Subject: Gripper for our cobot cells

We build small assembly cells where a collaborative robot passes light parts to people. We need a two-finger pneumatic parallel gripper for the arm, 1,500 a year.

The robot face is ISO 9409-1-50-4-M6. One 4 mm air tube and one eight-pin M8 cable already run along the arm, and there is no room for more. The cable carries 24 V DC; the hand itself may draw 1.3 W. The robot commands opening and closing and needs a signal at each end. Our jaws fix to each finger with two M4 screws 9 mm apart and may grip 30 mm beyond the fingertip. Some hands will sit on bench brackets instead, held by two M5 screws 32 mm apart.

Parts weigh up to 0.5 kg and the arm accelerates at 10 m/s². We need 14 mm total stroke, 54 N closing force per finger at 0.5 MPa, and 120 cycles a minute. The line can reach 0.7 MPa. Jaws should repeat within 0.02 mm.

Keep it under 155 mm from robot face to fingertips, inside a 90 mm circle about the flange axis (plugs and tube aside), and under 800 g. The cells are dry and indoors. People reach in, so the mechanism, screws and wiring need shielding, and without power the jaws must go slack so that a trapped hand can be freed.

Operators change hands between batches: under a minute at the mechanical joint, one hex key, and back within a quarter of a degree of true.

We aim for a factory cost of €400, with at most €20,000 of tooling. The maker is a small precision machine shop, and one fitter builds each hand alone at a bench.

---

**What the brief loads onto the hand**

Holding the part is the easy case. At 10 m/s² upward, 0.5 kg needs 0.5 × (9.8 + 10) = 9.9 N of friction, and two jaws at 54 N give that at a friction coefficient of 0.092. The hard cases are the 54 N itself, the grip 30 mm beyond the fingertips, and fitting valves, wiring and a quick-change joint into 155 mm. With a single tube, a hand that is driven both ways must carry its own valves.

**Getting 54 N from a short cylinder**

I put one double-acting piston on the hand's axis. A 16 mm bore gives 201 mm² × 0.5 MPa / 2 = 50 N per finger even without a rod, so it fails. A 20 mm bore with a 10 mm rod has 236 mm² on the rod side, or 118 N, and that side closes the fingers.

The push has to turn through a right angle. A 45° wedge is simple, but at a friction coefficient of 0.1 it passes on only 0.9/1.1 = 82%. After an assumed 5 N of seal drag that leaves 113/2 × 0.82 = 46 N. Two L-shaped levers turning on 4 mm pins lose far less. I assume 96% and get 54.2 N.

Both lever arms are 13.5 mm long. Moving each finger 7 mm takes a swing of 15° either side of square and 7.25 mm of piston travel. Force is lowest at mid stroke and rises by 1/cos³15° = 1.11 at both ends, so 54.2 N is the worst place.

If only one finger meets resistance at 0.7 MPa, one lever takes the whole 220 N of opening push, and its tip presses with up to 244 N. The levers are therefore 420 stainless, milled soft, hardened and ground. Their forks are 2.4 mm thick in a 5 mm lever, so both share one rod pin and both levers are the same piece.

The piston and rod are one turning in 303 stainless, with the rod ground last. A bush guides the rod and an acetal ring guides the piston. The cylinder body is a 6063 extrusion, because the die forms the switch grooves over the whole length. It is bored blind from below and hard anodised. The lever body is milled from 6061, with both shaft holes reamed through in one set-up.

**Carrying a grip beyond the fingertips**

The ball tracks lie 24.5 mm above the fingertips, so the grip can be 54.5 mm below them. In a plain slide as long as my 21.9 mm carriage, friction would be 2 × 0.15 × 54.5/21.9 = 75% of the grip force, so 54 N would fall to 54/1.75 = 31 N. The fingers therefore run on balls.

Each finger is its own carriage, with six 3 mm balls on each side in gothic-arch tracks that bear at 45°. The balls do not recirculate. They roll half the finger's 7 mm, and 18 mm of balls in 21.9 mm leaves 3.9 mm for the 3.5 mm they need. Balls picked by size give a light preload for repeatability. Small stop plates, blanked from 304 strip, shut in the rows.

At 0.7 MPa and the end of travel a finger closes with 85 N, or 170 N if it alone meets the work. In the 8 × 12 mm post the weakest section is at the upper jaw thread: 170 × 44 / 85 mm³ = 88 MPa. Tripled for the thread's notch that is 264 MPa, where soft 420 yields at about 345 MPa, and the swing of ±132 MPa is half of the roughly 260 MPa it bears in fatigue. The balls are what decide the material. I estimate 2,500 MPa of contact pressure on the end balls at 85 N, and a quarter more at 170 N, so rail and fingers are 420, milled soft, then induction hardened and ground in the tracks.

**One tube, one cable, and slack jaws**

A single valve that always pressurises one side would keep hold of a trapped hand. I use two normally closed 3/2 valves, one per chamber. Without current both chambers vent and the fingers can be pushed apart.

The valves are bought, 10 mm wide and 0.4 W each. Stacked 11 mm apart they need a 23 mm window. With a 7 mm sill and a 4 mm roof, that makes the housing 34 mm high. Each exhausts through its own throttle, which sets the finger speed.

A casting would suit the housing's shape, but its die would compete for the €20,000. At 1,500 a year I have it turned from 6061 and milled from five sides, with drilled passages closed by pressed-in balls. An adapter plate carries the air from the round housing to the 44 × 26 mm cylinder body.

Two magnetic switches in the grooves sense the piston. An FR4 junction board joins them and both valves to the M8 connector through five keyed plugs. The connector's wires have a service loop, and no wire crosses a moving joint.

**On and off the arm**

Screws straight into the flange would save 8 mm of length but would make every change a flange job. Instead a main plate stays on the robot and a tool plate on the hand, both 8 mm thick and turned from 6061. A 31.96 mm spigot centres them.

Two steel blocks with 45° flanks squeeze the plates together, each drawn in by one M5 bolt. A block must retreat 2.3 mm to free the hand, about three turns. A washer on each bolt pulls its block out with it. The blocks also set the angle, and an off-centre pin lets the hand on only one way round.

**Shielding it with one mould**

The cover is two identical ABS halves, so one small mould serves both. It hides the levers, the switches and most of the rail. The housing, its plates and the valves in their window enclose the wiring.

A lid closes that window, which would otherwise leave the valves' small screws within reach. The valves' corners stand 0.1 mm outside the round housing, so a lid that hugged it would foul them. Mine is 1.5 mm 6061 sheet with one wide bend that clears them by 1.3 mm and leaves a gap of at most 1.5 mm along the housing. It needs no tool of its own, and two of the cover's M3 screws hold it. Under the adapter plate four screw heads are sunk by 1 mm, which alone would leave them open; bought plastic caps pressed into their sockets cover them.

**One fitter, two arms**

The piston goes into the cylinder with its rod cover, then the lever body is screwed on. Only then do the levers go in. The fitter holds one by its tip, hooks it on the rod pin, swings it up and presses in its shaft before letting go. The finished guide follows, then adapter and housing. The switches drop through the empty housing before board, valves and connector go in. The tool plate closes the cavity, so taking it off opens the wiring for service. The lid then shuts the window.

**Against the brief**

- Stroke: met, 14 mm.
- Closing force: to be tested. I calculate 54.2 N at mid stroke, which leaves no margin if seal drag or lever friction is higher than I assume, and none for the drag of the preloaded balls. A shortfall would call for more rod-side area, from a wider bore or a thinner rod.
- Payload: met with jaws that give a friction coefficient of 0.19 or more. At 0.092 the part only just holds, and near people it needs twice that; rubber facings give it. The jaws are the buyer's, so the hand's manual must ask for these facings.
- Rate: two piston strokes at 50 mm/s take 0.29 s of the 0.5 s. Valve response is to be tested.
- Repeatability: to be tested.
- Grip 30 mm beyond the tip: the posts hold; the tracks' strength and life are to be tested.
- Length: met, 138 mm of 155 mm.
- Circle: met, 79 mm of 90 mm, set by the M8 connector.
- Mass: my budget is 673 g, but adding up the pieces gives about 723 g. Both are under 800 g; to be weighed.
- Power: met, 2 × 0.4 W + 2 × 10 mA × 24 V = 1.28 W, under the 1.3 W allowed.
- Robot face, tube, cable and jaw screws: met, with four holes for M6 screws on a 50 mm circle, a 4 mm push-in fitting, an eight-pin M8 plug and two M4 threads 9 mm apart.
- Commands and end signals: wired, to pins 7 and 6 for the valves and 4 and 3 for the switches. Where the switches respond to the magnet is to be tested.
- Bench bracket: met only with the cover half on that side off, because it hides the M5 threads. The bracket must then shield that side, and the buyer has still to be asked for that.
- Changing hands: one 4 mm key and two bolts; the time is to be tested. Angle met: 0.08 mm of play at 23.5 mm radius is under 0.2°.
- Slack without power: met once the chamber has emptied through its throttle; that time is to be tested. The price is that an emergency stop also drops the part, so holding it through a stop is missed. The buyer's jaws need ledges that still reach under it when the slack jaws are pushed wide open, and the robot must then slide them under the part from the side. Their reach and shape have to be worked out for each part and tested with a stop at full speed.
- Shielding: met for levers, wiring and screws. The screws that hold cover and lid lie flush, and the lid comes off to reach the valves' overrides. Missed at the fingers: the gap between each finger and the cover's bridge closes from 10 to 3 mm and can nip a fingertip, so the cell's risk assessment must cover it. The bridge's edges need soft rubber that gives way to a fingertip, while its middle stays stiff to keep fingers out from between the closing carriages. How wide and how soft the rubber must be, and how the ABS holds it, have to be worked out; the squeeze that remains has to be measured.
- Cost and tooling: not costed. One cover mould, one extrusion die, a blanking tool for the stop plates, identical levers and a machined housing serve them. Before release the pieces and assembly must be priced against €400, and the three tools against €20,000.

The rail has no boot. That suits a dry cell, not a dusty one.

The model still lacks the jaws' ledges and the bridge's soft rubber edges.

design.py (build123d, millimetres) builds the pieces and their assembly, and ends with product, the parts list, where each made piece names the folder of its shop programs. Its other words: bodies: what moves as one, the first standing still; joins: how the copies of a body hold; joints: a tree, each at 0 in the pose drawn; flexible: thin and springy; stops: copies that meet at the end of a range; loops: pins that close a linkage; cables: drawn only; order: each copy with the way it comes from, and how far; show: about six seconds of the product at work; stands: false if it is held, hung or bolted down; mounted: what a wall, door or bench holds; along: threaded on before the wire is fixed; part_of: the larger machine; yearly: how many are made in a year; spec: the ratings, loads, sizes and flows of such a product; drives: what moves each axis; tools: tool points with their payload. Part 1 of 2:

FILE: design.py
"""Two-finger pneumatic parallel gripper for collaborative robots: 20 mm bore, 14 mm stroke, valves built in."""
from dataclasses import dataclass
from math import asin, cos, degrees, radians, sin, sqrt, tan

from build123d import *


SIDES = (1, -1)
UP, DOWN, RIGHT, LEFT, BACK, FRONT = (0, 0, 1), (0, 0, -1), (1, 0, 0), (-1, 0, 0), (0, 1, 0), (0, -1, 0)
ON_PLANE = (Align.CENTER, Align.CENTER, Align.MIN)
PITCH = {1.6: 0.35, 2: 0.4, 2.5: 0.45, 3: 0.5, 4: 0.7, 5: 0.8, 6: 1}
DRILL_POINT = 140
EDGE = 0.3
LEAD_IN = 0.5
PILOT_PLAY = 0.04
END_PLAY = 0.2  # behind a pilot or an insert, so that the bolted faces meet first

# The stack, from the fingertips up. Each piece's heights are counted from its own underside.
RAIL_H, LEVER_BODY_H, CYLINDER_H, ADAPTER_H, HOUSING_H, PLATE_H = 9, 13.5, 36.5, 7, 34, 8
RAIL_Z = 22
LEVER_BODY_Z = RAIL_Z + RAIL_H
CYLINDER_Z = LEVER_BODY_Z + LEVER_BODY_H
ADAPTER_Z = CYLINDER_Z + CYLINDER_H
HOUSING_Z = ADAPTER_Z + ADAPTER_H
TOOL_PLATE_Z = HOUSING_Z + HOUSING_H
MAIN_PLATE_Z = TOOL_PLATE_Z + PLATE_H
BASE_D = 63
BASE_R = BASE_D / 2

# Robot face: ISO 9409-1-50-4-M6
FLANGE_PCD, FLANGE_PIN_D, FLANGE_PIN_L, FLANGE_PIN_PROUD = 50, 6, 12, 5
PILOT_D, PILOT_H = 31.48, 3.5  # 31.5 h7
FLANGE_SLOT_L, CENTRE_HOLE_D = 7.5, 15
FLANGE_SEAT = 4.4  # for the four DIN 7984 M6x12 that go in when the plate is fitted to a robot

# Changer
RECESS_D, RECESS_DEPTH = 32, 5
SPIGOT_D, SPIGOT_H = RECESS_D - PILOT_PLAY, 4.7
KEY_X, KEY_HOLE_D = 12, 3.4  # a dowel in the spigot, free in its hole, lets the hand on one way round only
NOTCH_W, NOTCH_Y, RAMP_FOOT = 18, 23.5, 5  # the 45 degree ramps start RAMP_FOOT from the seam
RAMP_END_Y = NOTCH_Y - (PLATE_H - RAMP_FOOT)
CLAMP_PLAY = 0.08  # the blocks are the keys that clock the hand, within 0.14 degrees as plated
CLAMP_W = NOTCH_W - CLAMP_PLAY
CLAMP_H, CLAMP_T, CLAMP_GAP, CLAMP_SEAT = 15.6, 10.3, 1, 3.6
RETAINER_D, RETAINER_T = 7.5, 0.5  # with it a bolt that is undone draws its block off the ramps
CLAMP_FLOOR, CLAMP_FLOOR_HALF = BASE_R - NOTCH_Y - CLAMP_GAP, RAMP_FOOT - CLAMP_GAP
BOLT_WAY_D, BOLT_GROOVE_D = 5.5, 6
TOOL_SCREWS = [(25, -10), (-25, -10), (-25, 10)]
ROOF_SCREW = (25, 10)  # over the valves, so it is as short as the housing screws
TOOL_SEAT = 4.1
TOP_DOWELS = [(-19, 19), (27, 0)]
DOWEL_D, DOWEL_L, DOWEL_PROUD = 3, 8, 3
SMALL_DOWEL_D, SMALL_DOWEL_L, SMALL_DOWEL_PROUD = 2.5, 6, 2.5
DOWEL_PLAY, CLOSE_PLAY, PRESS, LIGHT_PRESS = 0.05, 0.03, 0.03, 0.02  # bought pins: the reamer sets the fit

# Valve housing
FLAT_Y, FLAT_Z = -27.5, 7.5
CONNECTOR_X, CONNECTOR_Z, CONNECTOR_D, CONNECTOR_PITCH, CONNECTOR_NUT_H = -8.7, 27.7, 8, 1, 2.2
COLLAR_W, COLLAR_T = 10, 1.5  # the connector's square collar, which the floor of its seat keeps from turning
FITTING_X, FITTING_Z, FITTING_SEAT = 5, 19, 10.4
WASHER_D, WASHER_T, WASHER_ROOM = 7.6, 0.5, 0.4  # M5 sealing washers, free and squeezed
THROTTLE_X, THROTTLE_ZS = 17.5, (24.5, 13.5)
POCKET_W, POCKET_H, POCKET_R, POCKET_Y = 14, 24, 6, -13
WINDOW_X, WINDOW_Y, WINDOW_Z, WINDOW_H, WINDOW_R = -7, 4, 18.5, 23, 2.5
ALCOVE_X, ALCOVE_Y, ALCOVE_W, ALCOVE_H = -13, 25, 12, WINDOW_H - 0.6  # opens the window's end wall beside the terminals, under the housing's roof
VALVE_X, VALVE_ZS, VALVE_W, VALVE_H = 20.5, (24, 13), 10, 14.5
VALVE_SCREW_DZ, VALVE_SCREW_SEAT = 3.9, 12.5
VALVE_NOSE, COIL_FROM, COIL_TO, TERMINAL_TO = 5.5, -5, -26, -33.5
COIL_LIFT, VALVE_CAP_Y, VALVE_CAP_D, VALVE_SEAM_X = 0.8, 7.3, 7.6, -2.5
PORT_P, PORT_A, PORT_R, PORT_D = (3, 1.7), (0, -1), (-3, 1.7), 1.5  # supply, work and exhaust in the valve's foot
GASKET_T, GASKET_ROOM, GASKET_H, GASKET_LAND = 0.5, 0.4, 8.6, 0.7
AIRWAY_D, PLUG_D, PLUG_SEAT_D, PLUG_SUNK = 2.2, 2.38, 2.3, 1.4  # 3/32 inch balls, pressed into reamed seats, seal the cross drillings
SUPPLY_Y = -4.7
OPEN_X, CLOSE_X, CLOSE_BODY_X = 7, 13, 18  # upright airways
CAVITY_LEFT, CAVITY_RIGHT, CAVITY_R, CAVITY_FLOOR, LEDGE_Y, LEDGE_Z = -21, -1, 4.5, 3, -11.5, 15.5
CAVITY_Y = RAMP_END_Y - 1  # the tool plate covers the whole mouth, under its notches too
CAVITY_FRONT = COLLAR_T - CAVITY_Y
CAVITY_BAYS = {  # left, right, front, back, floor
    "valve bay": (-16, CAVITY_RIGHT, 0, CAVITY_Y, CAVITY_FLOOR),
    "lead bay": (CAVITY_LEFT, CAVITY_RIGHT, LEDGE_Y, 14.5, CAVITY_FLOOR),
    "front ledge": (CAVITY_LEFT, CAVITY_RIGHT, CAVITY_FRONT, 0, LEDGE_Z),
    "side ledge": (-28.5, -15, -5, 5, LEDGE_Z),
    "relief under the board": (CAVITY_LEFT, -9.5, CAVITY_FRONT, 0, 11),
}
COLLAR_SEAT_R = CAVITY_RIGHT - CONNECTOR_X - COLLAR_W / 2
COLLAR_SEAT = (2 * CONNECTOR_X - CAVITY_RIGHT, CAVITY_RIGHT, -CAVITY_Y, LEDGE_Y, CONNECTOR_Z - COLLAR_W / 2 - 0.1)
CONNECTOR_WALL = -FLAT_Y - CAVITY_Y
TOP_HOLLOW, UNDER_HOLLOW, HOLLOW_R = (1, 9, -19, 2, 8), (1, 9, -20.5, -4, 13), 3.5  # lightening: left, right, front, back, depth
SILL_H = WINDOW_Z - WINDOW_H / 2
LID_T, LID_H, LID_R, LID_END, LID_DROP = 1.5, 33.5, 28, 9, 1.5  # one wide bend clears the valves, whose corners stand proud of the housing
LID_FACE, LID_SCREW_SUNK = BASE_R + LID_T, 0.05
LEAD_SLOT_L, LEAD_SLOT_W = 29, 9  # through the window's sill: switches, grommets and leads go in from above
ADAPTER_SCREWS, SHORT_SCREW = [(19, 19), (-19, 19), (-19, -19)], (19, -19)  # the short one ends under the throttles
BOTTOM_DOWELS = [(-26, 0), (4, -24)]

# Adapter plate
ADAPTER_SEAT, CROSSING_Z = 5, 4
BODY_SCREWS, BODY_SEAT, BODY_DOWEL = [(17, -8), (-17, 5)], 3.8, (-17, -8)
REGISTER_D, REGISTER_DEPTH = 22.4, 2
REGISTER_H = REGISTER_DEPTH - END_PLAY
LEAD_D, LEAD_HOLE_D, WEB_T = 1.6, 6, 1.5  # a switch passes the hole, and its grommet grips the web
WEB_Z = ADAPTER_H - WEB_T  # under the web a switch has room to be set for the end of the closing stroke
GROMMET_D, GROMMET_LIP, GROMMET_ROOM_D = 8, 1, 8.5
ADAPTER_HOLLOW = (-13, 10.5, -20.5, -4.5, 4.5)  # lightening
RING_SEAT_D, RING_SEAT_DEPTH = 5, 0.78  # for O-rings 3 x 1
HEAD_RING_D, HEAD_RING_ROOM = 6.5, 1.2  # for the O-ring 3.5 x 1.5 under the register

# Cylinder body and lever body
BODY_W, BODY_T, BODY_CHAMFER = 44, 26, 1.5
PANEL_W, PANEL_DEPTH, PANEL_R = 15, 0.3, 2.2
GROOVE_X, GROOVE_Y, GROOVE_MOUTH = 9, BODY_T / 2 - 2.1, 3
GROOVE_D = 4.2  # C-slot for 4 mm cylinder switches, with the play that an extruded and anodised groove needs
LEAD_HOLES = [(s * GROOVE_X, GROOVE_Y) for s in SIDES]
MOUNT_X, MOUNT_Z = 16, 9.8
COVER_SCREW_X, COVER_SCREW_Z = 14.5, 4.2
CLOSE_PORT_Z = 15.8
BORE_D, ROD_D, SEAT_D, SUPPORT_H, ROD_COVER_H = 20, 10, 22, 1.5, 10
HARD_COAT = 0.03  # by which hard anodising closes the cylinder body's bore and holes
BORED_D, INSERT_D = BORE_D + HARD_COAT, SEAT_D - HARD_COAT - CLOSE_PLAY
JOINT_PILOT_D, JOINT_PILOT_H, JOINT_DOWEL = INSERT_D, 2, (19, 5)  # they centre and clock the lever body on the cylinder
SUPPORT_Z = CYLINDER_Z + JOINT_PILOT_H
ROD_COVER_Z = SUPPORT_Z + SUPPORT_H
SEAT_DEPTH = JOINT_PILOT_H + SUPPORT_H + ROD_COVER_H + END_PLAY
JOINT_SCREWS, JOINT_SEAT = [(18.3 * i, 9.2 * j) for i in SIDES for j in SIDES], 4
EAR_X, EAR_ROOT, EAR_TIP, EAR_R = 30.7, 8.7, 5.5, 1
RAIL_SCREW_X, RAIL_SCREW_SEAT = 26, 5.4
RAIL_SCREW_L, RAIL_WASHER_D, RAIL_WASHER_T = 12, 7, 0.5  # M3, which the rail's thin back holds by over one diameter
SLOT_L, SLOT_W, SLOT_R, ROD_WAY_D = 42, 5.2, 2.2, 11
RAIL_DOWELS = [(22.5, -5), (-22.5, 5)]

# Levers
STROKE = 7
ARM, SHAFT_D, SHAFT_L, SHAFT_Z = 13.5, 4, 20, 7
SWING = degrees(asin(STROKE / 2 / ARM))
PISTON_STROKE = 2 * ARM * tan(radians(SWING))
PIVOT_Z = LEVER_BODY_Z + SHAFT_Z
LEVER_T, HUB_R, LEVER_BORE = 5, 4, SHAFT_D + 0.04
FORK_T, FORK_FROM, FORK_L, FORK_HALF = 2.4, 9.5, 15.2, 2.9
ROD_PIN_D, FORK_SLOT, FORK_ROOT = 3, 3.04, ARM - 0.3
TIP_POCKET_D, TIP_POCKET_DEPTH, TIP_POCKET_R = 4.8, 4.8, 0.5
TIP_D, TIP_END = TIP_POCKET_D - CLOSE_PLAY, ARM + 1.8  # a ball with its end faced off
NECK_D, NECK_R, NECK_FLARE, SHANK_HALF, LEVER_FILLET = 3.2, 1.5, 35, 2.8, 1.6

# Piston, from the rod's end
ROD_PIN_Z, ROD_SLOT_W, ROD_SLOT_DEPTH = 3, SLOT_W + 0.2, 8.5
PISTON_Z = PIVOT_Z - PISTON_STROKE / 2 - ROD_PIN_Z
ROD_L = ROD_COVER_Z + ROD_COVER_H - PISTON_Z
ROD_FIT_D, PISTON_D = ROD_D - CLOSE_PLAY, BORE_D - 0.4  # bush and wear ring guide it, so the lands never touch the bore
PISTON_HUB_D, PISTON_HUB_H = 12.9, 2.8
PISTON_LAND, PISTON_GROOVE_W, SEAL_GROOVE_D, WEAR_GROOVE_D = 1, 2.5, 14, 17
SEAL_GROOVE_Z = ROD_L + PISTON_HUB_H + PISTON_LAND + PISTON_GROOVE_W / 2
WEAR_GROOVE_Z = SEAL_GROOVE_Z + PISTON_LAND + PISTON_GROOVE_W
PISTON_TOP = WEAR_GROOVE_Z + PISTON_GROOVE_W / 2 + PISTON_LAND
WEAR_RING_D, WEAR_RING_W, WEAR_RING_GAP = BORE_D - 0.04, 2.4, 1
PISTON_SEAL_W, LIP = 2.24, 0.16  # the seals are drawn free, each lip so far into the face that it presses
MAGNET_D, MAGNET_BORE, MAGNET_H = 18, 13, 2.5
BUMPER_D, BUMPER_H, BUMPER_SEAT_D, BUMPER_SUNK = 8, 2, 8.1, 1.4
BORE_DEPTH = PISTON_Z + PISTON_TOP + BUMPER_H - BUMPER_SUNK + PISTON_STROKE - CYLINDER_Z

# Rod cover and seal support
ROD_HOLE_D = 10.5
ROD_SEAL_D, ROD_SEAL_H, ROD_SEAL_ROOM = 14, 2.8, 3
BUSH_D, BUSH_L = 12, 6  # seat for a wrapped bush to ISO 3547
COVER_GROOVE_D, COVER_GROOVE_W, COVER_GROOVE_Z = 19.6, 2, 7

# Rail and fingers
RAIL_L, RAIL_W, RAIL_CHAMFER, RAIL_CORNER_R, RAIL_STEP, RAIL_STEP_Z = 62.5, 21.2, 1.2, 0.6, 0.1, 4.5
CHANNEL_W, CHANNEL_H, RAIL_SLOT_L, RAIL_SLOT_W, RAIL_BRIDGE = 13.4, 5.5, 17, 5.6, 10
BALL_D, BALLS, BALL_Y, TRACK_Z = 3, 6, 6.35, PIVOT_Z - ARM  # the balls are picked by grade for a light preload
ARCH_R = 0.52 * BALL_D  # each track is a gothic arch of two flanks that bear at 45 degrees
ARCH_SHIFT = (ARCH_R - BALL_D / 2) / sqrt(2)  # from a ball's centre to a flank's, across and in height
OPEN_SPAN, FINGER_T, FINGER_W, FINGER_ROOT_R = 50, 8, 12, 1
FINGER_X = (OPEN_SPAN - FINGER_T) / 2
CARRIAGE_IN, CARRIAGE_OUT, CARRIAGE_Z, CARRIAGE_TOP = -12.7, 9.2, 21, 27
TIP_POCKET_X = ARM + STROKE / 2 - FINGER_X
JAW_HOLE_ZS = (5, 14)
STOP_T, STOP_EAR, STOP_R = 1, 8, 0.8
STOP_SCREWS, STOP_PIN = [(2.8, 0.4), (-2.8, 0.4)], (0, -2.1)  # across, and above the track
STOP_SCREW_SUNK, STOP_PIN_L = 0.05, 4
STOP_OUTLINE_HALF = [(FINGER_W / 2, CARRIAGE_Z - TRACK_Z, STOP_R), (FINGER_W / 2, FINGER_W / 2 - STOP_EAR, STOP_R), (STOP_EAR, 0, STOP_R),
                     (STOP_EAR - (CARRIAGE_TOP - TRACK_Z), CARRIAGE_TOP - TRACK_Z, STOP_R)]

# Cover, in the product's heights
COVER_TOP, COVER_NECK_Z, COVER_SHOULDER_Z, COVER_BOTTOM, BRIDGE_Z = ADAPTER_Z - 0.3, 51, 47.5, 19.8, 18.3
COVER_UPPER, COVER_LOWER, COVER_DEPTH, COVER_WALL, COVER_DRAFT = 24.5, 34.3, 17, 1.6, 1
COVER_CORNER_R, COVER_NECK_R, COVER_EDGE_R, COVER_INSIDE_R, BRIDGE_R, BRIDGE_EDGE_R = 4.5, 2, 4, 2.2, 5, 0.8
BAND_FLOOR, BAND_RIM, BAND_DEPTH, BAND_R = 11, 13.8, 1, 3
BRIDGE_HALF, GATEWAY_HALF, GATEWAY_Z, GATEWAY_R = 7, 7.6, 29.3, 1.5
LABEL_W, LABEL_H, LABEL_Z, LABEL_DEPTH = 12, 4.5, 49.3, 0.3
COVER_BOSS_D, COVER_BOSS_DRAFT, COVER_SCREW_SUNK = 6.4, 20, 0.15

# Junction board
BOARD_T, BOARD_SCREWS = 2, [(-5.5, -14.2), (-24.5, 0)]
BOARD_OUTLINE = [(-1.8, -17.4, 4), (-1.8, 0, 1), (-20.5, 0, 1), (-20.5, 4.2, 1), (-27.8, 4.2, 4), (-27.8, -4.2, 4),
                 (-20.4, -4.2, 1), (-20.4, -17.4, 4)]  # x, y, radius
SOCKETS = {"J1": (6, -15, -13.9), "J2": (2, -11.2, -3.1), "J3": (2, -5.2, -3.1), "J4": (3, -16.2, -8.6), "J5": (3, -9, -8.6)}  # poles, x, y
SOCKET_T, SOCKET_H, SOCKET_FLOOR, MATED_H = 2.9, 4.25, 1.3, 6.3  # JST SH, top entry
BOARD_TOP = HOUSING_Z + LEDGE_Z + BOARD_T
SWITCH_L, SWITCH_D, SWITCH_SCREW_Y, SWITCH_SCREW_Z = 22, 3.94, 1.13, 2
SWITCH_Y = GROOVE_Y + (sqrt(GROOVE_D ** 2 - GROOVE_MOUTH ** 2) - sqrt(SWITCH_D ** 2 - GROOVE_MOUTH ** 2)) / 2  # its set screw presses it against the groove's lips
SWITCHES = [(-GROOVE_X, 53), (GROOVE_X, 60.5)]  # x and lower end: open, closed
CONNECTOR_BACK = CONNECTOR_WALL + COLLAR_T
CONNECTOR_TAIL, CONTACT_D = CONNECTOR_BACK + 2.5, 0.6
SUPPLY_POLES = {3: 6, 4: 5, 8: 4, 5: 3, 7: 2, 6: 1}  # M8 pin: pole of J1
LOOP_X, LOOP_Y, LOOP_Z = -10.5, 3, TOOL_PLATE_Z - 1.3  # centre of the supply wires' service loop
CONTACTS = [(2.1 * cos(radians(90 + 360 / 7 * k)), 2.1 * sin(radians(90 + 360 / 7 * k))) for k in range(7)] + [(0, 0)]


@dataclass
class Drilling:
    """A hole from its mouth inward. cbore, ream and thread are (diameter, depth); mouth is the chamfer on the fit or thread; flat has no drill point."""
    at: tuple
    along: tuple
    d: float
    depth: float
    through: bool = False
    cbore: tuple = None
    ream: tuple = None
    thread: tuple = None
    mouth: float = 0
    flat: bool = False

    def outline(self):
        points, top = [(0, -1)], 0
        if self.cbore:
            top = self.cbore[1]
            points += [(self.cbore[0] / 2, -1), (self.cbore[0] / 2, top)]
        wide, length = self.ream or self.thread or (self.d, self.depth)
        if not self.cbore:
            points.append((wide / 2 + self.mouth, -1))
        points += [(wide / 2 + self.mouth, top), (wide / 2, top + self.mouth), (wide / 2, length)]
        if length < self.depth:
            points += [(self.d / 2, length), (self.d / 2, self.depth)]
        points.append((0, self.depth + (0 if self.through or self.flat else point_of(self.d))))
        return list(dict.fromkeys(points))


def point_of(d):
    return d / 2 / tan(radians(DRILL_POINT / 2))


def rim(y):
    return sqrt(BASE_R ** 2 - y ** 2)


def tapped(at, along, m, length, through=False, cbore=None):
    return Drilling(at, along, round(m - PITCH[m], 2), length + (0 if through else 2 * PITCH[m]), through, cbore, thread=(m, length), mouth=0.2 if m > 2 else 0)


def reamed(at, along, d, length, through=False):
    return Drilling(at, along, round(d - 0.21, 1), length + (0 if through else 0.8), through, ream=(round(d, 2), length), mouth=EDGE)


def airway(at, along, depth, plugged=False, sealed=False):
    return Drilling(at, along, AIRWAY_D, depth, ream=(PLUG_SEAT_D, 3) if plugged else None, cbore=(RING_SEAT_D, RING_SEAT_DEPTH) if sealed else None)


FLANGE_BOLTS = [(FLANGE_PCD / 2 * cos(radians(a)), FLANGE_PCD / 2 * sin(radians(a))) for a in range(45, 360, 90)]
# The holes of each piece
MAIN_PLATE_HOLES = {
    "flange bolts": [Drilling((x, y, 0), UP, 6.6, PLATE_H, True, cbore=(11, FLANGE_SEAT)) for x, y in FLANGE_BOLTS],
    "flange pin": [reamed((-FLANGE_PCD / 2, 0, PLATE_H), DOWN, FLANGE_PIN_D - PRESS, PLATE_H, True)],
    "key": [reamed((KEY_X, 0, -SPIGOT_H), UP, DOWEL_D - PRESS, DOWEL_L - DOWEL_PROUD)],
    "bolt ways": [Drilling((0, s * NOTCH_Y, 0), (0, -s, 0), BOLT_WAY_D, NOTCH_Y - RECESS_D / 2 + LEAD_IN) for s in SIDES],
    "clamp threads": [Drilling((0, s * RECESS_D / 2, 0), (0, -s, 0), 4.2, 9.5, True, thread=(5, 9.5)) for s in SIDES],
}
CLAMP_HOLES = {"bolt": [Drilling((0, 0, 0), UP, BOLT_WAY_D, CLAMP_FLOOR, True, cbore=(9.5, CLAMP_SEAT))]}
TOOL_PLATE_HOLES = {
    "screws": [Drilling((x, y, PLATE_H), DOWN, 4.5, PLATE_H, True, cbore=(7.6, TOOL_SEAT)) for x, y in [*TOOL_SCREWS, ROOF_SCREW]],
    "dowels": [reamed((x, y, 0), UP, DOWEL_D + DOWEL_PLAY, DOWEL_PROUD + 0.5) for x, y in TOP_DOWELS],
    "key": [Drilling((KEY_X, 0, PLATE_H - RECESS_DEPTH), DOWN, KEY_HOLE_D, PLATE_H - RECESS_DEPTH, True, mouth=EDGE)],
}
HOUSING_HOLES = {
    "tool plate threads": [tapped((x, y, HOUSING_H), DOWN, 4, 7.5) for x, y in TOOL_SCREWS],
    "roof thread": [tapped((*ROOF_SCREW, HOUSING_H), DOWN, 4, HOUSING_H - WINDOW_Z - WINDOW_H / 2, True)],
    "adapter threads": [tapped((x, y, 0), UP, 4, 7) for x, y in ADAPTER_SCREWS[1:]],
    "sill thread": [tapped((*ADAPTER_SCREWS[0], 0), UP, 4, SILL_H, True)],
    "short thread": [Drilling((*SHORT_SCREW, 0), UP, 3.3, 6.2, thread=(4, 5.1), mouth=0.2, flat=True)],
    "dowels": [reamed((x, y, z), way, DOWEL_D - PRESS, DOWEL_L - DOWEL_PROUD) for places, z, way in ((TOP_DOWELS, HOUSING_H, DOWN), (BOTTOM_DOWELS, 0, UP)) for x, y in places],
    "board threads": [tapped((x, y, LEDGE_Z), DOWN, 2, 4.2) for x, y in BOARD_SCREWS],
    "connector": [Drilling((CONNECTOR_X, FLAT_Y, CONNECTOR_Z), BACK, CONNECTOR_D + 0.1, CONNECTOR_WALL, True)],
    "fitting thread": [tapped((FITTING_X, FLAT_Y, FITTING_Z), BACK, 5, FITTING_SEAT + 5, cbore=(9, FITTING_SEAT))],
    "inlet": [airway((FITTING_X, FLAT_Y + FITTING_SEAT, FITTING_Z), BACK, SUPPLY_Y - FLAT_Y - FITTING_SEAT + 1.5)],
    "throttle threads": [tapped((THROTTLE_X, POCKET_Y, z), BACK, 5, 5) for z in THROTTLE_ZS],
    "supply gallery": [airway((rim(SUPPLY_Y), SUPPLY_Y, FITTING_Z), LEFT, rim(SUPPLY_Y) - FITTING_X - 0.5, plugged=True)],
    "supply riser": [airway((VALVE_X + PORT_P[0], SUPPLY_Y, HOUSING_H), DOWN, HOUSING_H - VALVE_ZS[1] - 0.5, plugged=True)],
    "work galleries": [airway((BASE_R, 0, z + PORT_A[1]), LEFT, BASE_R - x + 1.3, plugged=True) for x, z in zip((OPEN_X, CLOSE_X), VALVE_ZS)],
    "work risers": [airway((x, 0, 0), UP, z + PORT_A[1] + 1.3) for x, z in zip((OPEN_X, CLOSE_X), VALVE_ZS)],
    "valve ports": [Drilling((VALVE_X + dx, WINDOW_Y, z + dz), FRONT, PORT_D, WINDOW_Y - y) for (dx, dz), y in ((PORT_P, SUPPLY_Y), (PORT_A, 0), (PORT_R, -7)) for z in VALVE_ZS],
    "valve threads": [tapped((VALVE_X, WINDOW_Y, z + s * VALVE_SCREW_DZ), FRONT, 2, 4.2) for z in VALVE_ZS for s in SIDES],
    "lid threads": [tapped((BASE_R, 0, SILL_H / 2), LEFT, 3, 7), tapped((0, BASE_R, SILL_H / 2), FRONT, 3, 7)],
}
WINDOW_LID_HOLES = {
    "screws": [Drilling((x * LID_FACE, y * LID_FACE, LID_DROP + SILL_H / 2), (-x, -y, 0), 3.4, LID_T, True, mouth=1.3 + LID_SCREW_SUNK) for x, y in ((1, 0), (0, 1))],
}
ADAPTER_HOLES = {
    "housing screws": [Drilling((x, y, 0), UP, 4.5, ADAPTER_H, True, cbore=(8, ADAPTER_SEAT)) for x, y in [*ADAPTER_SCREWS, SHORT_SCREW]],
    "body screws": [Drilling((x, y, ADAPTER_H), DOWN, 5.5, ADAPTER_H, True, cbore=(9, BODY_SEAT)) for x, y in BODY_SCREWS],
    "dowels": [reamed((x, y, z), way, DOWEL_D + DOWEL_PLAY, DOWEL_PROUD + 0.5) for places, z, way in ((BOTTOM_DOWELS, ADAPTER_H, DOWN), ([BODY_DOWEL], 0, UP)) for x, y in places],
    "lead holes": [Drilling((x, y, ADAPTER_H), DOWN, LEAD_HOLE_D, ADAPTER_H, True) for x, y in LEAD_HOLES],
    "opening airway": [Drilling((OPEN_X, 0, ADAPTER_H), DOWN, AIRWAY_D, ADAPTER_H + REGISTER_H, True, cbore=(RING_SEAT_D, RING_SEAT_DEPTH))],
    "closing airways": [airway((CLOSE_X, 0, ADAPTER_H), DOWN, ADAPTER_H - CROSSING_Z + 1.3, sealed=True), airway((CLOSE_BODY_X, 0, 0), UP, CROSSING_Z + 0.5)],
    "crossing": [airway((BASE_R, 0, CROSSING_Z), LEFT, BASE_R - CLOSE_X + 0.5, plugged=True)],
}
CYLINDER_HOLES = {
    "mounting holes": [Drilling((s * MOUNT_X, -BODY_T / 2, MOUNT_Z), BACK, 4.3, BODY_T, True) for s in SIDES],
    "mounting threads": [Drilling((s * MOUNT_X, t * BODY_T / 2, MOUNT_Z), (0, -t, 0), 4.3, 12, thread=(5, 10), mouth=EDGE) for s in SIDES for t in SIDES],
    "cover threads": [tapped((s * COVER_SCREW_X, t * BODY_T / 2, COVER_SCREW_Z), (0, -t, 0), 3, 5) for s in SIDES for t in SIDES],
    "joint threads": [tapped((x, y, 0), UP, 3, 5.3) for x, y in JOINT_SCREWS],
    "joint dowel": [reamed((*JOINT_DOWEL, 0), UP, SMALL_DOWEL_D + HARD_COAT + CLOSE_PLAY, SMALL_DOWEL_PROUD + 0.5)],
    "adapter threads": [tapped((x, y, CYLINDER_H), DOWN, 5, 10.2) for x, y in BODY_SCREWS],
    "dowel": [reamed((*BODY_DOWEL, CYLINDER_H), DOWN, DOWEL_D - LIGHT_PRESS, DOWEL_L - DOWEL_PROUD)],
    "opening port": [Drilling((OPEN_X, 0, CYLINDER_H - REGISTER_DEPTH), DOWN, AIRWAY_D, CYLINDER_H - REGISTER_DEPTH - BORE_DEPTH + 0.5, cbore=(HEAD_RING_D, HEAD_RING_ROOM - END_PLAY))],
    "closing airway": [airway((CLOSE_BODY_X, 0, CYLINDER_H), DOWN, CYLINDER_H - CLOSE_PORT_Z + 0.5, sealed=True)],
    "closing port": [airway((BODY_W / 2, 0, CLOSE_PORT_Z), LEFT, (BODY_W - BORE_D) / 2 + 0.5, plugged=True)],
}
LEVER_BODY_HOLES = {
    "joint screws": [Drilling((x, y, 0), UP, 3.4, LEVER_BODY_H, True, cbore=(5.8, JOINT_SEAT)) for x, y in JOINT_SCREWS],
    "rail screws": [Drilling((s * RAIL_SCREW_X, 0, LEVER_BODY_H), DOWN, 3.4, LEVER_BODY_H, True, cbore=(7.8, RAIL_SCREW_SEAT)) for s in SIDES],
    "rod way": [Drilling((0, 0, LEVER_BODY_H + JOINT_PILOT_H), DOWN, ROD_WAY_D, LEVER_BODY_H + JOINT_PILOT_H, True, mouth=LEAD_IN)],
    "dowels": [reamed((x, y, z), way, SMALL_DOWEL_D - LIGHT_PRESS, SMALL_DOWEL_L - SMALL_DOWEL_PROUD)
               for places, z, way in ((RAIL_DOWELS, 0, UP), ([JOINT_DOWEL], LEVER_BODY_H, DOWN)) for x, y in places],
    "shafts": [reamed((s * ARM, -BODY_T / 2, SHAFT_Z), BACK, SHAFT_D - PRESS, BODY_T, True) for s in SIDES],
}
PISTON_HOLES = {"rod pin": [Drilling((0, -ROD_D / 2, ROD_PIN_Z), BACK, ROD_PIN_D - 0.2, ROD_D, True, ream=(ROD_PIN_D - PRESS, ROD_D))]}
RAIL_HOLES = {
    "threads": [tapped((s * RAIL_SCREW_X, 0, RAIL_H), DOWN, 3, RAIL_H - CHANNEL_H, True) for s in SIDES],
    "dowels": [Drilling((x, y, RAIL_H), DOWN, 2.2, RAIL_H - CHANNEL_H, True, ream=(SMALL_DOWEL_D + CLOSE_PLAY, SMALL_DOWEL_PROUD + 0.5), mouth=EDGE)
               for x, y in RAIL_DOWELS],  # the step keeps a dowel out of the fingers' way
}
CARRIAGE_ENDS = ((CARRIAGE_OUT, LEFT), (CARRIAGE_IN, RIGHT))
FINGER_HOLES = {
    "jaw threads": [tapped((FINGER_T / 2, 0, z), LEFT, 4, FINGER_T, True) for z in JAW_HOLE_ZS],
    "stop threads": [tapped((x, y, TRACK_Z + z), way, 1.6, 3.7) for x, way in CARRIAGE_ENDS for y, z in STOP_SCREWS],
    "stop pins": [Drilling((x, STOP_PIN[0], TRACK_Z + STOP_PIN[1]), way, 1, 3.2) for x, way in CARRIAGE_ENDS],
}
STOP_PLATE_HOLES = {
    "screws": [Drilling((x, y, STOP_T), DOWN, 1.8, STOP_T, True, mouth=0.65) for x, y in STOP_SCREWS],
    "pin": [Drilling((*STOP_PIN, STOP_T), DOWN, 1.1, STOP_T, True)],
}


def drill(holes):
    """Cuts a table of holes from the part that is being built."""
    for group in holes.values():
        for hole in group:
            along = Vector(hole.along)
            across = Vector(BACK if along.X else RIGHT)
            plane = Plane(hole.at, x_dir=across, z_dir=across.cross(along))
            revolve(profile(hole.outline(), plane), Axis(hole.at, along), mode=Mode.SUBTRACT)


def profile(corners, plane=Plane.XY):
    """A closed sketch through corners (x, y) or (x, y, radius)."""
    with BuildSketch(plane) as sketch:
        with BuildLine():
            Polyline([c[:2] for c in corners], close=True)
        make_face()
        for c in corners:
            if len(c) > 2:
                fillet(sketch.vertices().sort_by_distance((c[0], c[1], 0))[0], c[2])
    return sketch.sketch


def both_sides(corners):
    """The right half of an outline, followed by its mirror image."""
    return corners + [(-c[0], *c[1:]) for c in reversed(corners)]


def all_round(corners):
    """A quarter of an outline, from the x axis toward the y axis, mirrored twice."""
    return both_sides([(c[0], -c[1], *c[2:]) for c in reversed(corners)] + corners)


def disc_rim(height):
    return [(BASE_R - EDGE, 0), (BASE_R, EDGE), (BASE_R, height - EDGE), (BASE_R - EDGE, height)]


# Turned outlines: radius, height
MAIN_PLATE_TURNED = [(CENTRE_HOLE_D / 2, -SPIGOT_H), (SPIGOT_D / 2 - LEAD_IN, -SPIGOT_H), (SPIGOT_D / 2, LEAD_IN - SPIGOT_H), (SPIGOT_D / 2, 0), *disc_rim(PLATE_H),
                     (PILOT_D / 2, PLATE_H), (PILOT_D / 2, PLATE_H + PILOT_H - LEAD_IN), (PILOT_D / 2 - LEAD_IN, PLATE_H + PILOT_H), (CENTRE_HOLE_D / 2, PLATE_H + PILOT_H)]
TOOL_PLATE_RECESS = [(RECESS_D / 2 + LEAD_IN, PLATE_H), (RECESS_D / 2, PLATE_H - LEAD_IN), (RECESS_D / 2, PLATE_H - RECESS_DEPTH), (0, PLATE_H - RECESS_DEPTH)]
REGISTER_R = (REGISTER_D - 0.06) / 2
ADAPTER_TURNED = [(REGISTER_R - EDGE, -REGISTER_H), (REGISTER_R, EDGE - REGISTER_H), (REGISTER_R, 0), *disc_rim(ADAPTER_H)]
SEAL_LEAD = LEAD_IN / tan(radians(30))
CYLINDER_BORE = [(0, 0), (SEAT_D / 2 + EDGE, 0), (SEAT_D / 2, EDGE / tan(radians(30))), (SEAT_D / 2, SEAT_DEPTH), (BORED_D / 2 + EDGE, SEAT_DEPTH),
                 (BORED_D / 2, SEAT_DEPTH + EDGE / tan(radians(30))), (BORED_D / 2, BORE_DEPTH), (0, BORE_DEPTH)]
PISTON_TURNED = [(ROD_FIT_D / 2 - LEAD_IN, 0), (ROD_FIT_D / 2, SEAL_LEAD), (ROD_FIT_D / 2, ROD_L), (PISTON_HUB_D / 2, ROD_L), (PISTON_HUB_D / 2, ROD_L + PISTON_HUB_H),
                 (PISTON_D / 2 - EDGE, ROD_L + PISTON_HUB_H), (PISTON_D / 2, ROD_L + PISTON_HUB_H + EDGE), (PISTON_D / 2, PISTON_TOP - EDGE), (PISTON_D / 2 - EDGE, PISTON_TOP)]
ROD_COVER_OUTSIDE = [(INSERT_D / 2, 0), (INSERT_D / 2, ROD_COVER_H - EDGE), (INSERT_D / 2 - EDGE, ROD_COVER_H)]
ROD_COVER_INSIDE = [(ROD_SEAL_D / 2 + EDGE, 0), (ROD_SEAL_D / 2, EDGE), (ROD_SEAL_D / 2, ROD_SEAL_ROOM), (BUSH_D / 2 + EDGE, ROD_SEAL_ROOM), (BUSH_D / 2, ROD_SEAL_ROOM + EDGE),
                    (BUSH_D / 2, ROD_SEAL_ROOM + BUSH_L), (ROD_HOLE_D / 2, ROD_SEAL_ROOM + BUSH_L), (ROD_HOLE_D / 2, ROD_COVER_H - EDGE), (ROD_HOLE_D / 2 + EDGE, ROD_COVER_H)]
SUPPORT_OUTSIDE = [(INSERT_D / 2 - EDGE, SUPPORT_H), (INSERT_D / 2, SUPPORT_H - EDGE), (INSERT_D / 2, 0)]


def cut_notches(seam, away):
    """Both clamp notches of a changer plate; the ramps lie on the side away from the seam."""
    for s in SIDES:
        corners = [(BASE_R, 0), (NOTCH_Y, 0), (NOTCH_Y, RAMP_FOOT), (RAMP_END_Y, PLATE_H), (BASE_R, PLATE_H)]
        corners = [(s * (y + 1 if y == BASE_R else y), seam + away * z) for y, z in corners]
        extrude(profile(corners, Plane.YZ), NOTCH_W / 2, both=True, mode=Mode.SUBTRACT)


def cut_groove(root_d, width, z):
    revolve(profile([(root_d / 2, z - width / 2), (SEAT_D, z - width / 2), (SEAT_D, z + width / 2), (root_d / 2, z + width / 2)], Plane.XZ), mode=Mode.SUBTRACT)


def make_main_plate():
    with BuildPart() as plate:
        revolve(profile(MAIN_PLATE_TURNED, Plane.XZ))
        cut_notches(0, 1)
        with BuildSketch():
            with Locations((FLANGE_PCD / 2, 0)):
                SlotOverall(FLANGE_SLOT_L, FLANGE_PIN_D)
        extrude(amount=PLATE_H, mode=Mode.SUBTRACT)
        drill(MAIN_PLATE_HOLES)
    return plate.part


def make_tool_plate():
    with BuildPart() as plate:
        revolve(profile([(0, 0), *disc_rim(PLATE_H), *TOOL_PLATE_RECESS], Plane.XZ))
        cut_notches(PLATE_H, -1)
        for s in SIDES:
            mouth = both_sides([(NOTCH_W / 2, PLATE_H - LEAD_IN), (NOTCH_W / 2 + LEAD_IN, PLATE_H)])
            extrude(profile(mouth, Plane.XZ.offset(s * NOTCH_Y)), BASE_R, dir=(0, -s, 0), mode=Mode.SUBTRACT)
        with Locations((0, 0, PLATE_H - LEAD_IN)), GridLocations(NOTCH_W, 2 * NOTCH_Y, 2, 2):
            Cone(0, LEAD_IN, LEAD_IN, align=ON_PLANE, mode=Mode.SUBTRACT)
        with BuildSketch(Plane.XZ):
            with Locations((0, PLATE_H)):
                Circle(BOLT_GROOVE_D / 2)
        extrude(amount=BASE_R, both=True, mode=Mode.SUBTRACT)
        drill(TOOL_PLATE_HOLES)
    return plate.part


def make_clamp_block():
    """Its outer face lies on z = 0; the vee draws both ramps together before its floor meets the plates."""
    with BuildPart() as block:
        Box(CLAMP_W, CLAMP_H, CLAMP_T, align=ON_PLANE)
        chamfer(block.edges().group_by(Axis.Z)[0], EDGE)
        chamfer(block.edges().group_by(Axis.Z)[-1].filter_by(Axis.Y), LEAD_IN)
        extrude(profile(both_sides([(CLAMP_FLOOR_HALF, CLAMP_FLOOR), (CLAMP_FLOOR_HALF + CLAMP_T - CLAMP_FLOOR, CLAMP_T)]), Plane.YZ), CLAMP_W, both=True, mode=Mode.SUBTRACT)
        drill(CLAMP_HOLES)
    return block.part


def cut_bay(left, right, front, back, floor, radius):
    with BuildSketch(Plane.XY.offset(floor)) as sketch:
        with Locations(((left + right) / 2, (front + back) / 2)):
            RectangleRounded(right - left, back - front, radius)
    extrude(sketch.sketch, HOUSING_H, dir=UP, mode=Mode.SUBTRACT)


def cut_hollow(hollow, z, way):
    left, right, front, back, depth = hollow
    with BuildSketch(Plane.XY.offset(z)) as sketch:
        with Locations(((left + right) / 2, (front + back) / 2)):
            RectangleRounded(right - left, back - front, HOLLOW_R)
    extrude(sketch.sketch, depth, dir=way, mode=Mode.SUBTRACT)


def make_valve_housing():
    with BuildPart() as housing:
        revolve(profile([(0, 0), *disc_rim(HOUSING_H), (0, HOUSING_H)], Plane.XZ))
        with BuildSketch(Plane.XZ.offset(-FLAT_Y)):
            with Locations((0, FLAT_Z)):
                Rectangle(BASE_D, HOUSING_H, align=(Align.CENTER, Align.MIN))
        extrude(amount=BASE_R, mode=Mode.SUBTRACT)
        with BuildSketch(Plane.XZ.offset(-POCKET_Y)):
            with Locations((THROTTLE_X, FITTING_Z)):
                RectangleRounded(POCKET_W, POCKET_H, POCKET_R)
        extrude(amount=BASE_R, mode=Mode.SUBTRACT)
        with BuildSketch(Plane.XZ.offset(-WINDOW_Y)):
            with Locations((WINDOW_X, WINDOW_Z)):
                RectangleRounded(BASE_D, WINDOW_H, WINDOW_R, align=(Align.MIN, Align.CENTER))
        extrude(amount=-BASE_R, mode=Mode.SUBTRACT)
        with BuildSketch(Plane.YZ.offset(ALCOVE_X)):
            with Locations((ALCOVE_Y, WINDOW_Z)):
                RectangleRounded(ALCOVE_W, ALCOVE_H, CAVITY_R, align=(Align.MAX, Align.CENTER))
        extrude(amount=BASE_R, mode=Mode.SUBTRACT)
        for bay in CAVITY_BAYS.values():
            cut_bay(*bay, CAVITY_R)
        cut_bay(*COLLAR_SEAT, COLLAR_SEAT_R)
        with BuildSketch():
            with Locations((0, GROOVE_Y)):
                SlotOverall(LEAD_SLOT_L, LEAD_SLOT_W)
        extrude(amount=SILL_H, mode=Mode.SUBTRACT)
        cut_hollow(TOP_HOLLOW, HOUSING_H, DOWN)
        cut_hollow(UNDER_HOLLOW, 0, UP)
        drill(HOUSING_HOLES)
    return housing.part


def make_window_lid():
    """Bent sheet that touches the housing at its two screws."""
    with BuildPart() as lid:
        extrude(profile([(BASE_R, BASE_R, LID_R), (BASE_R, -LID_END), (LID_FACE, -LID_END), (LID_FACE, LID_FACE, LID_R + LID_T), (-LID_END, LID_FACE), (-LID_END, BASE_R)]), LID_H, dir=UP)
        drill(WINDOW_LID_HOLES)
    return lid.part


def make_adapter_plate():
    with BuildPart() as plate:
        revolve(profile([(0, -REGISTER_H), *ADAPTER_TURNED, (0, ADAPTER_H)], Plane.XZ))
        cut_hollow(ADAPTER_HOLLOW, ADAPTER_H, DOWN)
        drill(ADAPTER_HOLES)
        with BuildSketch(Plane.XY.offset(WEB_Z)):
            with Locations(LEAD_HOLES):
                Circle(GROMMET_ROOM_D / 2)
        extrude(amount=-WEB_Z - REGISTER_H, mode=Mode.SUBTRACT)
    return plate.part


def body_section(quarter):
    """An outline of the gripper's body, with the shallow panel on each broad face."""
    with BuildSketch() as sketch:
        add(profile(all_round([*quarter, (BODY_W / 2, BODY_T / 2 - BODY_CHAMFER), (BODY_W / 2 - BODY_CHAMFER, BODY_T / 2)])))
        with Locations([(0, s * (BODY_T / 2 - PANEL_DEPTH + PANEL_R)) for s in SIDES]):
            SlotOverall(PANEL_W, 2 * PANEL_R, mode=Mode.SUBTRACT)
    return sketch.sketch


def cylinder_section():
    with BuildSketch() as sketch:
        add(body_section([]))
        with GridLocations(2 * GROOVE_X, 2 * GROOVE_Y, 2, 2):
            Circle(GROOVE_D / 2, mode=Mode.SUBTRACT)
        with GridLocations(2 * GROOVE_X, BODY_T, 2, 2):
            Rectangle(GROOVE_MOUTH, GROOVE_D, mode=Mode.SUBTRACT)
    return sketch.sketch


def make_cylinder_body():
    with BuildPart() as body:
        extrude(cylinder_section(), CYLINDER_H, dir=UP)
        revolve(profile(CYLINDER_BORE, Plane.XZ), mode=Mode.SUBTRACT)
        with Locations((0, 0, CYLINDER_H - REGISTER_DEPTH)):
            Cylinder(REGISTER_D / 2, REGISTER_DEPTH, align=ON_PLANE, mode=Mode.SUBTRACT)
        chamfer(body.faces().sort_by(Axis.Z)[-1].inner_wires()[0].edges(), EDGE)
        drill(CYLINDER_HOLES)
    return body.part


def lever_body_section():
    return body_section([(EAR_X, EAR_TIP, EAR_R), (BODY_W / 2, EAR_ROOT, PANEL_R)])


def make_lever_body():
    with BuildPart() as body:
        extrude(lever_body_section(), LEVER_BODY_H, dir=UP)
        with Locations((0, 0, LEVER_BODY_H)):
            Cylinder(JOINT_PILOT_D / 2, JOINT_PILOT_H, align=ON_PLANE)
        chamfer(body.edges().sort_by(Axis.Z)[-1], EDGE)
        with BuildSketch():
            RectangleRounded(SLOT_L, SLOT_W, SLOT_R)
        extrude(amount=LEVER_BODY_H + JOINT_PILOT_H, mode=Mode.SUBTRACT)
        chamfer(body.faces().sort_by(Axis.Z)[0].inner_wires()[0].edges(), LEAD_IN)
        drill(LEVER_BODY_HOLES)
    return body.part


def make_piston():
    with BuildPart() as piston:
        revolve(profile([(0, 0), *PISTON_TURNED, (0, PISTON_TOP)], Plane.XZ))
        cut_groove(SEAL_GROOVE_D, PISTON_GROOVE_W, SEAL_GROOVE_Z)
        cut_groove(WEAR_GROOVE_D, PISTON_GROOVE_W, WEAR_GROOVE_Z)
        with Locations((0, 0, PISTON_TOP - BUMPER_SUNK)):
            Cylinder(BUMPER_SEAT_D / 2, BUMPER_SUNK, align=ON_PLANE, mode=Mode.SUBTRACT)
        Box(ROD_D, ROD_SLOT_W, ROD_SLOT_DEPTH, align=ON_PLANE, mode=Mode.SUBTRACT)
        drill(PISTON_HOLES)
    return piston.part


def make_rod_cover():
    with BuildPart() as cover:
        revolve(profile(ROD_COVER_OUTSIDE + ROD_COVER_INSIDE[::-1], Plane.XZ))
        cut_groove(COVER_GROOVE_D, COVER_GROOVE_W, COVER_GROOVE_Z)
    return cover.part


def make_seal_support():
    with BuildPart() as support:
        revolve(profile([(ROD_HOLE_D / 2, SUPPORT_H), *SUPPORT_OUTSIDE, (ROD_HOLE_D / 2, 0)], Plane.XZ))
    return support.part


def lever_outline():
    """The crank at mid stroke: shaft at the origin, fork toward -x, tip toward -y."""
    return profile([(-FORK_L, FORK_HALF, EDGE), (-FORK_L, -FORK_HALF, EDGE), (-SHANK_HALF, -FORK_HALF, LEVER_FILLET), (-SHANK_HALF, -TIP_END), (SHANK_HALF, -TIP_END),
                    (HUB_R, -0.5, HUB_R), (HUB_R, HUB_R, HUB_R), (-HUB_R, HUB_R, HUB_R)])


def tip_edges():
    """The turned outline of a lever's tip, from its end: ball, neck, and the cone that runs out of the shank."""
    ball, ball_r, neck_x = Vector(0, -ARM), TIP_D / 2, NECK_D / 2 + NECK_R
    neck = ball + Vector(neck_x, sqrt((ball_r + NECK_R) ** 2 - neck_x ** 2))
    end, blend = Vector(sqrt(ball_r ** 2 - (TIP_END - ARM) ** 2), -TIP_END), ball + (neck - ball).normalized() * ball_r
    flare = Vector(sin(radians(NECK_FLARE)), cos(radians(NECK_FLARE)))
    foot = neck + Vector(-flare.Y, flare.X) * NECK_R
    return [Edge.make_three_point_arc(end, ball + Vector(ball_r, 0), blend), Edge.make_three_point_arc(blend, neck - Vector(NECK_R, 0), foot),
            Edge.make_line(foot, foot + flare * LEVER_T)]


def make_lever():
    with BuildPart() as lever:
        extrude(lever_outline(), LEVER_T / 2, both=True)
        with BuildSketch():
            with BuildLine():
                ball, neck, cone = tip_edges()
                add([ball, neck, cone])
                Polyline(cone @ 1, ((cone @ 1).X, -TIP_END), ball @ 0)
            make_face()
        revolve(axis=Axis.Y, mode=Mode.SUBTRACT)
        with BuildSketch():
            with Locations((-FORK_ROOT - HUB_R, 0)):
                SlotCenterToCenter(2 * HUB_R, FORK_SLOT)
            with Locations((-FORK_L, 0)):
                RegularPolygon(FORK_SLOT / 2 + LEAD_IN, 4)  # lead-in for the rod pin
            Circle(LEVER_BORE / 2)
        extrude(amount=LEVER_T, both=True, mode=Mode.SUBTRACT)
        with Locations((-FORK_FROM, 0, FORK_T - LEVER_T / 2)):
            Box(ARM, ARM, LEVER_T, align=(Align.MAX, Align.CENTER, Align.MIN), mode=Mode.SUBTRACT)
        chamfer([e for e in lever.edges().filter_by(GeomType.CIRCLE) if abs(e.radius - LEVER_BORE / 2) < 0.001], EDGE)
    return lever.part


def cut_tracks(z):
    """The room of both ball rows: all that lies within the four flanks round each."""
    for s in SIDES:
        with BuildSketch(Plane.YZ) as room:
            with Locations((s * BALL_Y, z)):
                Rectangle(2 * BALL_D, 2 * BALL_D)
            for dy, dz in all_round([(ARCH_SHIFT, ARCH_SHIFT)]):
                with Locations((s * BALL_Y + dy, z + dz)):
                    Circle(ARCH_R, mode=Mode.INTERSECT)
        extrude(room.sketch, RAIL_L, both=True, mode=Mode.SUBTRACT)


def make_guide_rail():
    half, wall = RAIL_W / 2, CHANNEL_W / 2
    section = [(wall, CHANNEL_H), (wall, 0), (half - EDGE, 0), (half, EDGE), (half, RAIL_STEP_Z),
               (half - RAIL_STEP, RAIL_STEP_Z), (half - RAIL_STEP, RAIL_H - RAIL_CHAMFER), (half - RAIL_STEP - RAIL_CHAMFER, RAIL_H)]
    with BuildPart() as rail:
        extrude(profile(both_sides(section), Plane.YZ), RAIL_L / 2, both=True)
        with BuildSketch():
            RectangleRounded(RAIL_L, RAIL_W, RAIL_CORNER_R)
        extrude(amount=RAIL_H, mode=Mode.INTERSECT)
        cut_tracks(TRACK_Z - RAIL_Z)
        with BuildSketch():
            with GridLocations(RAIL_BRIDGE + RAIL_SLOT_L, 0, 2, 1):
                SlotOverall(RAIL_SLOT_L, RAIL_SLOT_W)
        extrude(amount=RAIL_H, mode=Mode.SUBTRACT)
        drill(RAIL_HOLES)
    return rail.part


def finger_outline():
    half = FINGER_T / 2
    return profile([(-half, 0), (half, 0), (half, CARRIAGE_Z, FINGER_ROOT_R), (CARRIAGE_OUT, CARRIAGE_Z), (CARRIAGE_OUT, CARRIAGE_TOP),
                    (CARRIAGE_IN, CARRIAGE_TOP), (CARRIAGE_IN, CARRIAGE_Z), (-half, CARRIAGE_Z, FINGER_ROOT_R)], Plane.XZ)

def make_finger():
    with BuildPart() as finger:
        extrude(finger_outline(), FINGER_W / 2, both=True)
        chamfer([e for side in finger.faces().filter_by(Axis.Y) for e in side.edges()], EDGE)
        cut_tracks(TRACK_Z)
        with BuildSketch(Plane.XY.offset(CARRIAGE_TOP)):
            with Locations((TIP_POCKET_X, 0)):
                Circle(TIP_POCKET_D / 2)
        extrude(amount=-TIP_POCKET_DEPTH, mode=Mode.SUBTRACT)
        fillet(finger.faces(Select.LAST).sort_by(Axis.Z)[0].edges(), TIP_POCKET_R)
        chamfer(finger.faces().sort_by(Axis.Z)[-1].inner_wires()[0].edges(), EDGE)
        drill(FINGER_HOLES)
    return finger.part


def make_stop_plate():
    with BuildPart() as plate:
        extrude(profile(both_sides(STOP_OUTLINE_HALF)), STOP_T, dir=UP)
        drill(STOP_PLATE_HOLES)
    return plate.part


def drafted(corners, depth):
    """A block that stands on the cover's parting plane and narrows toward the front."""
    with BuildPart() as block:
        face = profile(corners, Plane.XZ).face()
        extrude(face if face.normal_at().Y < 0 else -face, depth, taper=COVER_DRAFT)
    return block.part


def cover_form(wall, top):
    """The outside of a cover half or, one wall further in, its inside."""
    corner = COVER_INSIDE_R if wall else COVER_CORNER_R
    upper, lower, depth, drop = COVER_UPPER - wall, COVER_LOWER - wall, COVER_DEPTH - wall, 0.7 * wall
    with BuildPart() as form:
        add(drafted(both_sides([(lower, COVER_BOTTOM + wall, corner), (lower, COVER_SHOULDER_Z - drop, corner), (upper, COVER_NECK_Z - drop, COVER_NECK_R + wall), (upper, top)]), depth))
        fillet(form.faces().sort_by(Axis.Y)[0].edges().sort_by(Axis.Z)[:-1], corner - (COVER_CORNER_R - COVER_EDGE_R))
        floor, bottom = BAND_DEPTH - depth, COVER_BOTTOM + wall
        with BuildLine(Plane.YZ, mode=Mode.PRIVATE) as way:
            FilletPolyline((floor, top + 1), (floor, bottom), (-GATEWAY_HALF, bottom), radius=COVER_CORNER_R - wall)
        band = both_sides([(BAND_FLOOR, floor, BAND_R), (2 * BAND_RIM - BAND_FLOOR, floor - 2 * BAND_DEPTH)])
        sweep(profile(band, Plane.XY.offset(top + 1)), way.line, mode=Mode.SUBTRACT)
        with BuildPart(mode=Mode.PRIVATE) as bridge:
            add(drafted(both_sides([(BRIDGE_HALF - wall, BRIDGE_Z + wall), (BRIDGE_HALF - wall, GATEWAY_Z)]), depth - BAND_DEPTH))
            fillet(bridge.faces().sort_by(Axis.Y)[0].edges().sort_by(Axis.Z)[0], BRIDGE_R - wall)
            if not wall:
                flanks = bridge.faces().sort_by(Axis.X)
                fillet([e for flank in (flanks[0], flanks[-1]) for e in flank.edges().sort_by(Axis.Z)[:2]], BRIDGE_EDGE_R)
        add(bridge.part)
    return form.part


def cover_outside():
    with BuildPart() as outside:
        add(cover_form(0, COVER_TOP))
        with BuildSketch(Plane.XZ.offset(COVER_DEPTH - BAND_DEPTH)):
            with Locations((0, LABEL_Z)):
                Rectangle(LABEL_W, LABEL_H)
        extrude(amount=-LABEL_DEPTH, taper=10, mode=Mode.SUBTRACT)
        head = COVER_DEPTH - COVER_SCREW_SUNK
        countersink = [(0, BODY_T / 2), (1.65, BODY_T / 2), (1.7, head - 1.3), (4, head + 1), (0, head + 1)]  # for DIN 7991 M3
        for s in SIDES:
            axis = Axis((s * COVER_SCREW_X, 0, CYLINDER_Z + COVER_SCREW_Z), FRONT)
            revolve(profile(countersink, Plane(axis.position, RIGHT, DOWN)), axis, mode=Mode.SUBTRACT)
    return outside.part


def cover_room():
    """All that the core forms: the hollow, the open top and the fingers' gateways, less the screw bosses."""
    with BuildPart() as room:
        add(cover_form(COVER_WALL, COVER_TOP + 5))
        low, far = BRIDGE_Z - 3, COVER_LOWER + 3
        with BuildPart(mode=Mode.PRIVATE) as gateways:
            add(drafted(both_sides([(BRIDGE_HALF + EDGE, COVER_BOTTOM + LEAD_IN), (BRIDGE_HALF + EDGE, low), (far, low), (far, GATEWAY_Z)]), GATEWAY_HALF))
            fillet(gateways.faces().sort_by(Axis.Y)[0].edges().sort_by(Axis.Z)[-1], GATEWAY_R)
        add(gateways.part)
        with BuildSketch(Plane.XZ.offset(BODY_T / 2)):
            with Locations([(s * COVER_SCREW_X, CYLINDER_Z + COVER_SCREW_Z) for s in SIDES]):
                Circle(COVER_BOSS_D / 2)
        extrude(amount=COVER_DEPTH - BODY_T / 2, taper=-COVER_BOSS_DRAFT, mode=Mode.SUBTRACT)
    return room.part


def make_cover_half():
    with BuildPart() as cover:
        add(cover_outside())
        add(cover_room(), mode=Mode.SUBTRACT)
    return cover.part


def make_junction_board():
    with BuildPart() as board:
        extrude(profile(BOARD_OUTLINE), BOARD_T, dir=UP)
        with Locations(BOARD_SCREWS):
            Hole(1.1)
    return board.part


# Bought parts

def make_cap_screw(m, length, head_d, head_h, key):
    with BuildPart() as screw:
        tip, edge = 0.12 * m, 0.05 * head_d
        revolve(profile([(0, -length), (m / 2 - tip, -length), (m / 2, tip - length), (m / 2, 0), (head_d / 2, 0), (head_d / 2, head_h - edge), (head_d / 2 - edge, head_h), (0, head_h)], Plane.XZ))
        with BuildSketch(Plane.XY.offset(head_h)):
            RegularPolygon(key / 2, 6, major_radius=False)
        extrude(amount=-0.55 * head_h, mode=Mode.SUBTRACT)
    return screw.part


def make_screw_cap():
    """Its peg is pressed into the socket of an M4 cap screw."""
    peg = (3 + PRESS) / 2
    with BuildPart() as cap:
        revolve(profile([(0, -1.8), (peg, -1.8), (peg, 0), (3.8, 0), (3.8, 0.8), (0, 0.8)], Plane.XZ))
    return cap.part


def make_rail_screw():
    with BuildPart() as screw:
        Cylinder(RAIL_WASHER_D / 2, RAIL_WASHER_T, align=ON_PLANE)
        with Locations((0, 0, RAIL_WASHER_T)):
            add(make_cap_screw(3, RAIL_SCREW_L, 5.5, 3, 2.5))
    return screw.part


def make_countersunk_screw(m, length, head_d, key):
    with BuildPart() as screw:
        tip = 0.1 * m
        revolve(profile([(0, -length), (m / 2 - tip, -length), (m / 2, tip - length), (m / 2, (m - head_d) / 2), (head_d / 2, 0), (0, 0)], Plane.XZ))
        with BuildSketch():
            RegularPolygon(key / 2, 6, major_radius=False)
        extrude(amount=-0.4 * m, mode=Mode.SUBTRACT)
    return screw.part


def make_set_screw():
    with BuildPart() as screw:
        revolve(profile([(0, -3), (0.95, -3), (1.25, -2.7), (1.25, 0), (0, 0)], Plane.XZ))
        with BuildSketch():
            RegularPolygon(0.65, 6, major_radius=False)
        extrude(amount=-1.2, mode=Mode.SUBTRACT)
    return screw.part


def make_pin(d, length):
    with BuildPart() as pin:
        Cylinder(d / 2, length, align=ON_PLANE)
        chamfer(pin.edges().filter_by(GeomType.CIRCLE), d / 10)
    return pin.part


def make_ball(d):
    with BuildPart() as ball:
        Sphere(d / 2)
    return ball.part


def make_o_ring(bore, cord):
    with BuildPart() as ring:
        Torus((bore + cord) / 2, cord / 2)
    return ring.part


def make_round(d, height, bore=0):
    with BuildPart() as part:
        Cylinder(d / 2, height, align=ON_PLANE)
        if bore:
            Hole(bore / 2)
    return part.part


def make_piston_seal():
    """Its Z-shaped web is a soft spring between two narrow lips."""
    root, bore, half = SEAL_GROOVE_D / 2, BORE_D / 2, PISTON_SEAL_W / 2
    inner = [(root + 1.2, half), (root + 0.4, half), (root - LIP, 0.2), (root - LIP, -0.2), (root + 0.4, -half), (root + 0.8, -half), (root + 0.8, 0.3)]
    with BuildPart() as seal:
        revolve(profile(inner + [(root + bore - r, -z) for r, z in inner], Plane.XZ))
    return seal.part


def make_rod_seal():
    """A U-cup that stands on its heel, with its lips toward the pressure."""
    rod, seat = ROD_D / 2, ROD_SEAL_D / 2
    inner = [(rod + 0.8, 1.2), (rod + 0.3, ROD_SEAL_H), (rod - LIP, ROD_SEAL_H - 0.3), (rod + 0.1, 1.2), (rod + 0.1, 0)]
    with BuildPart() as seal:
        revolve(profile(inner + [(rod + seat - r, z) for r, z in reversed(inner)], Plane.XZ))
    return seal.part
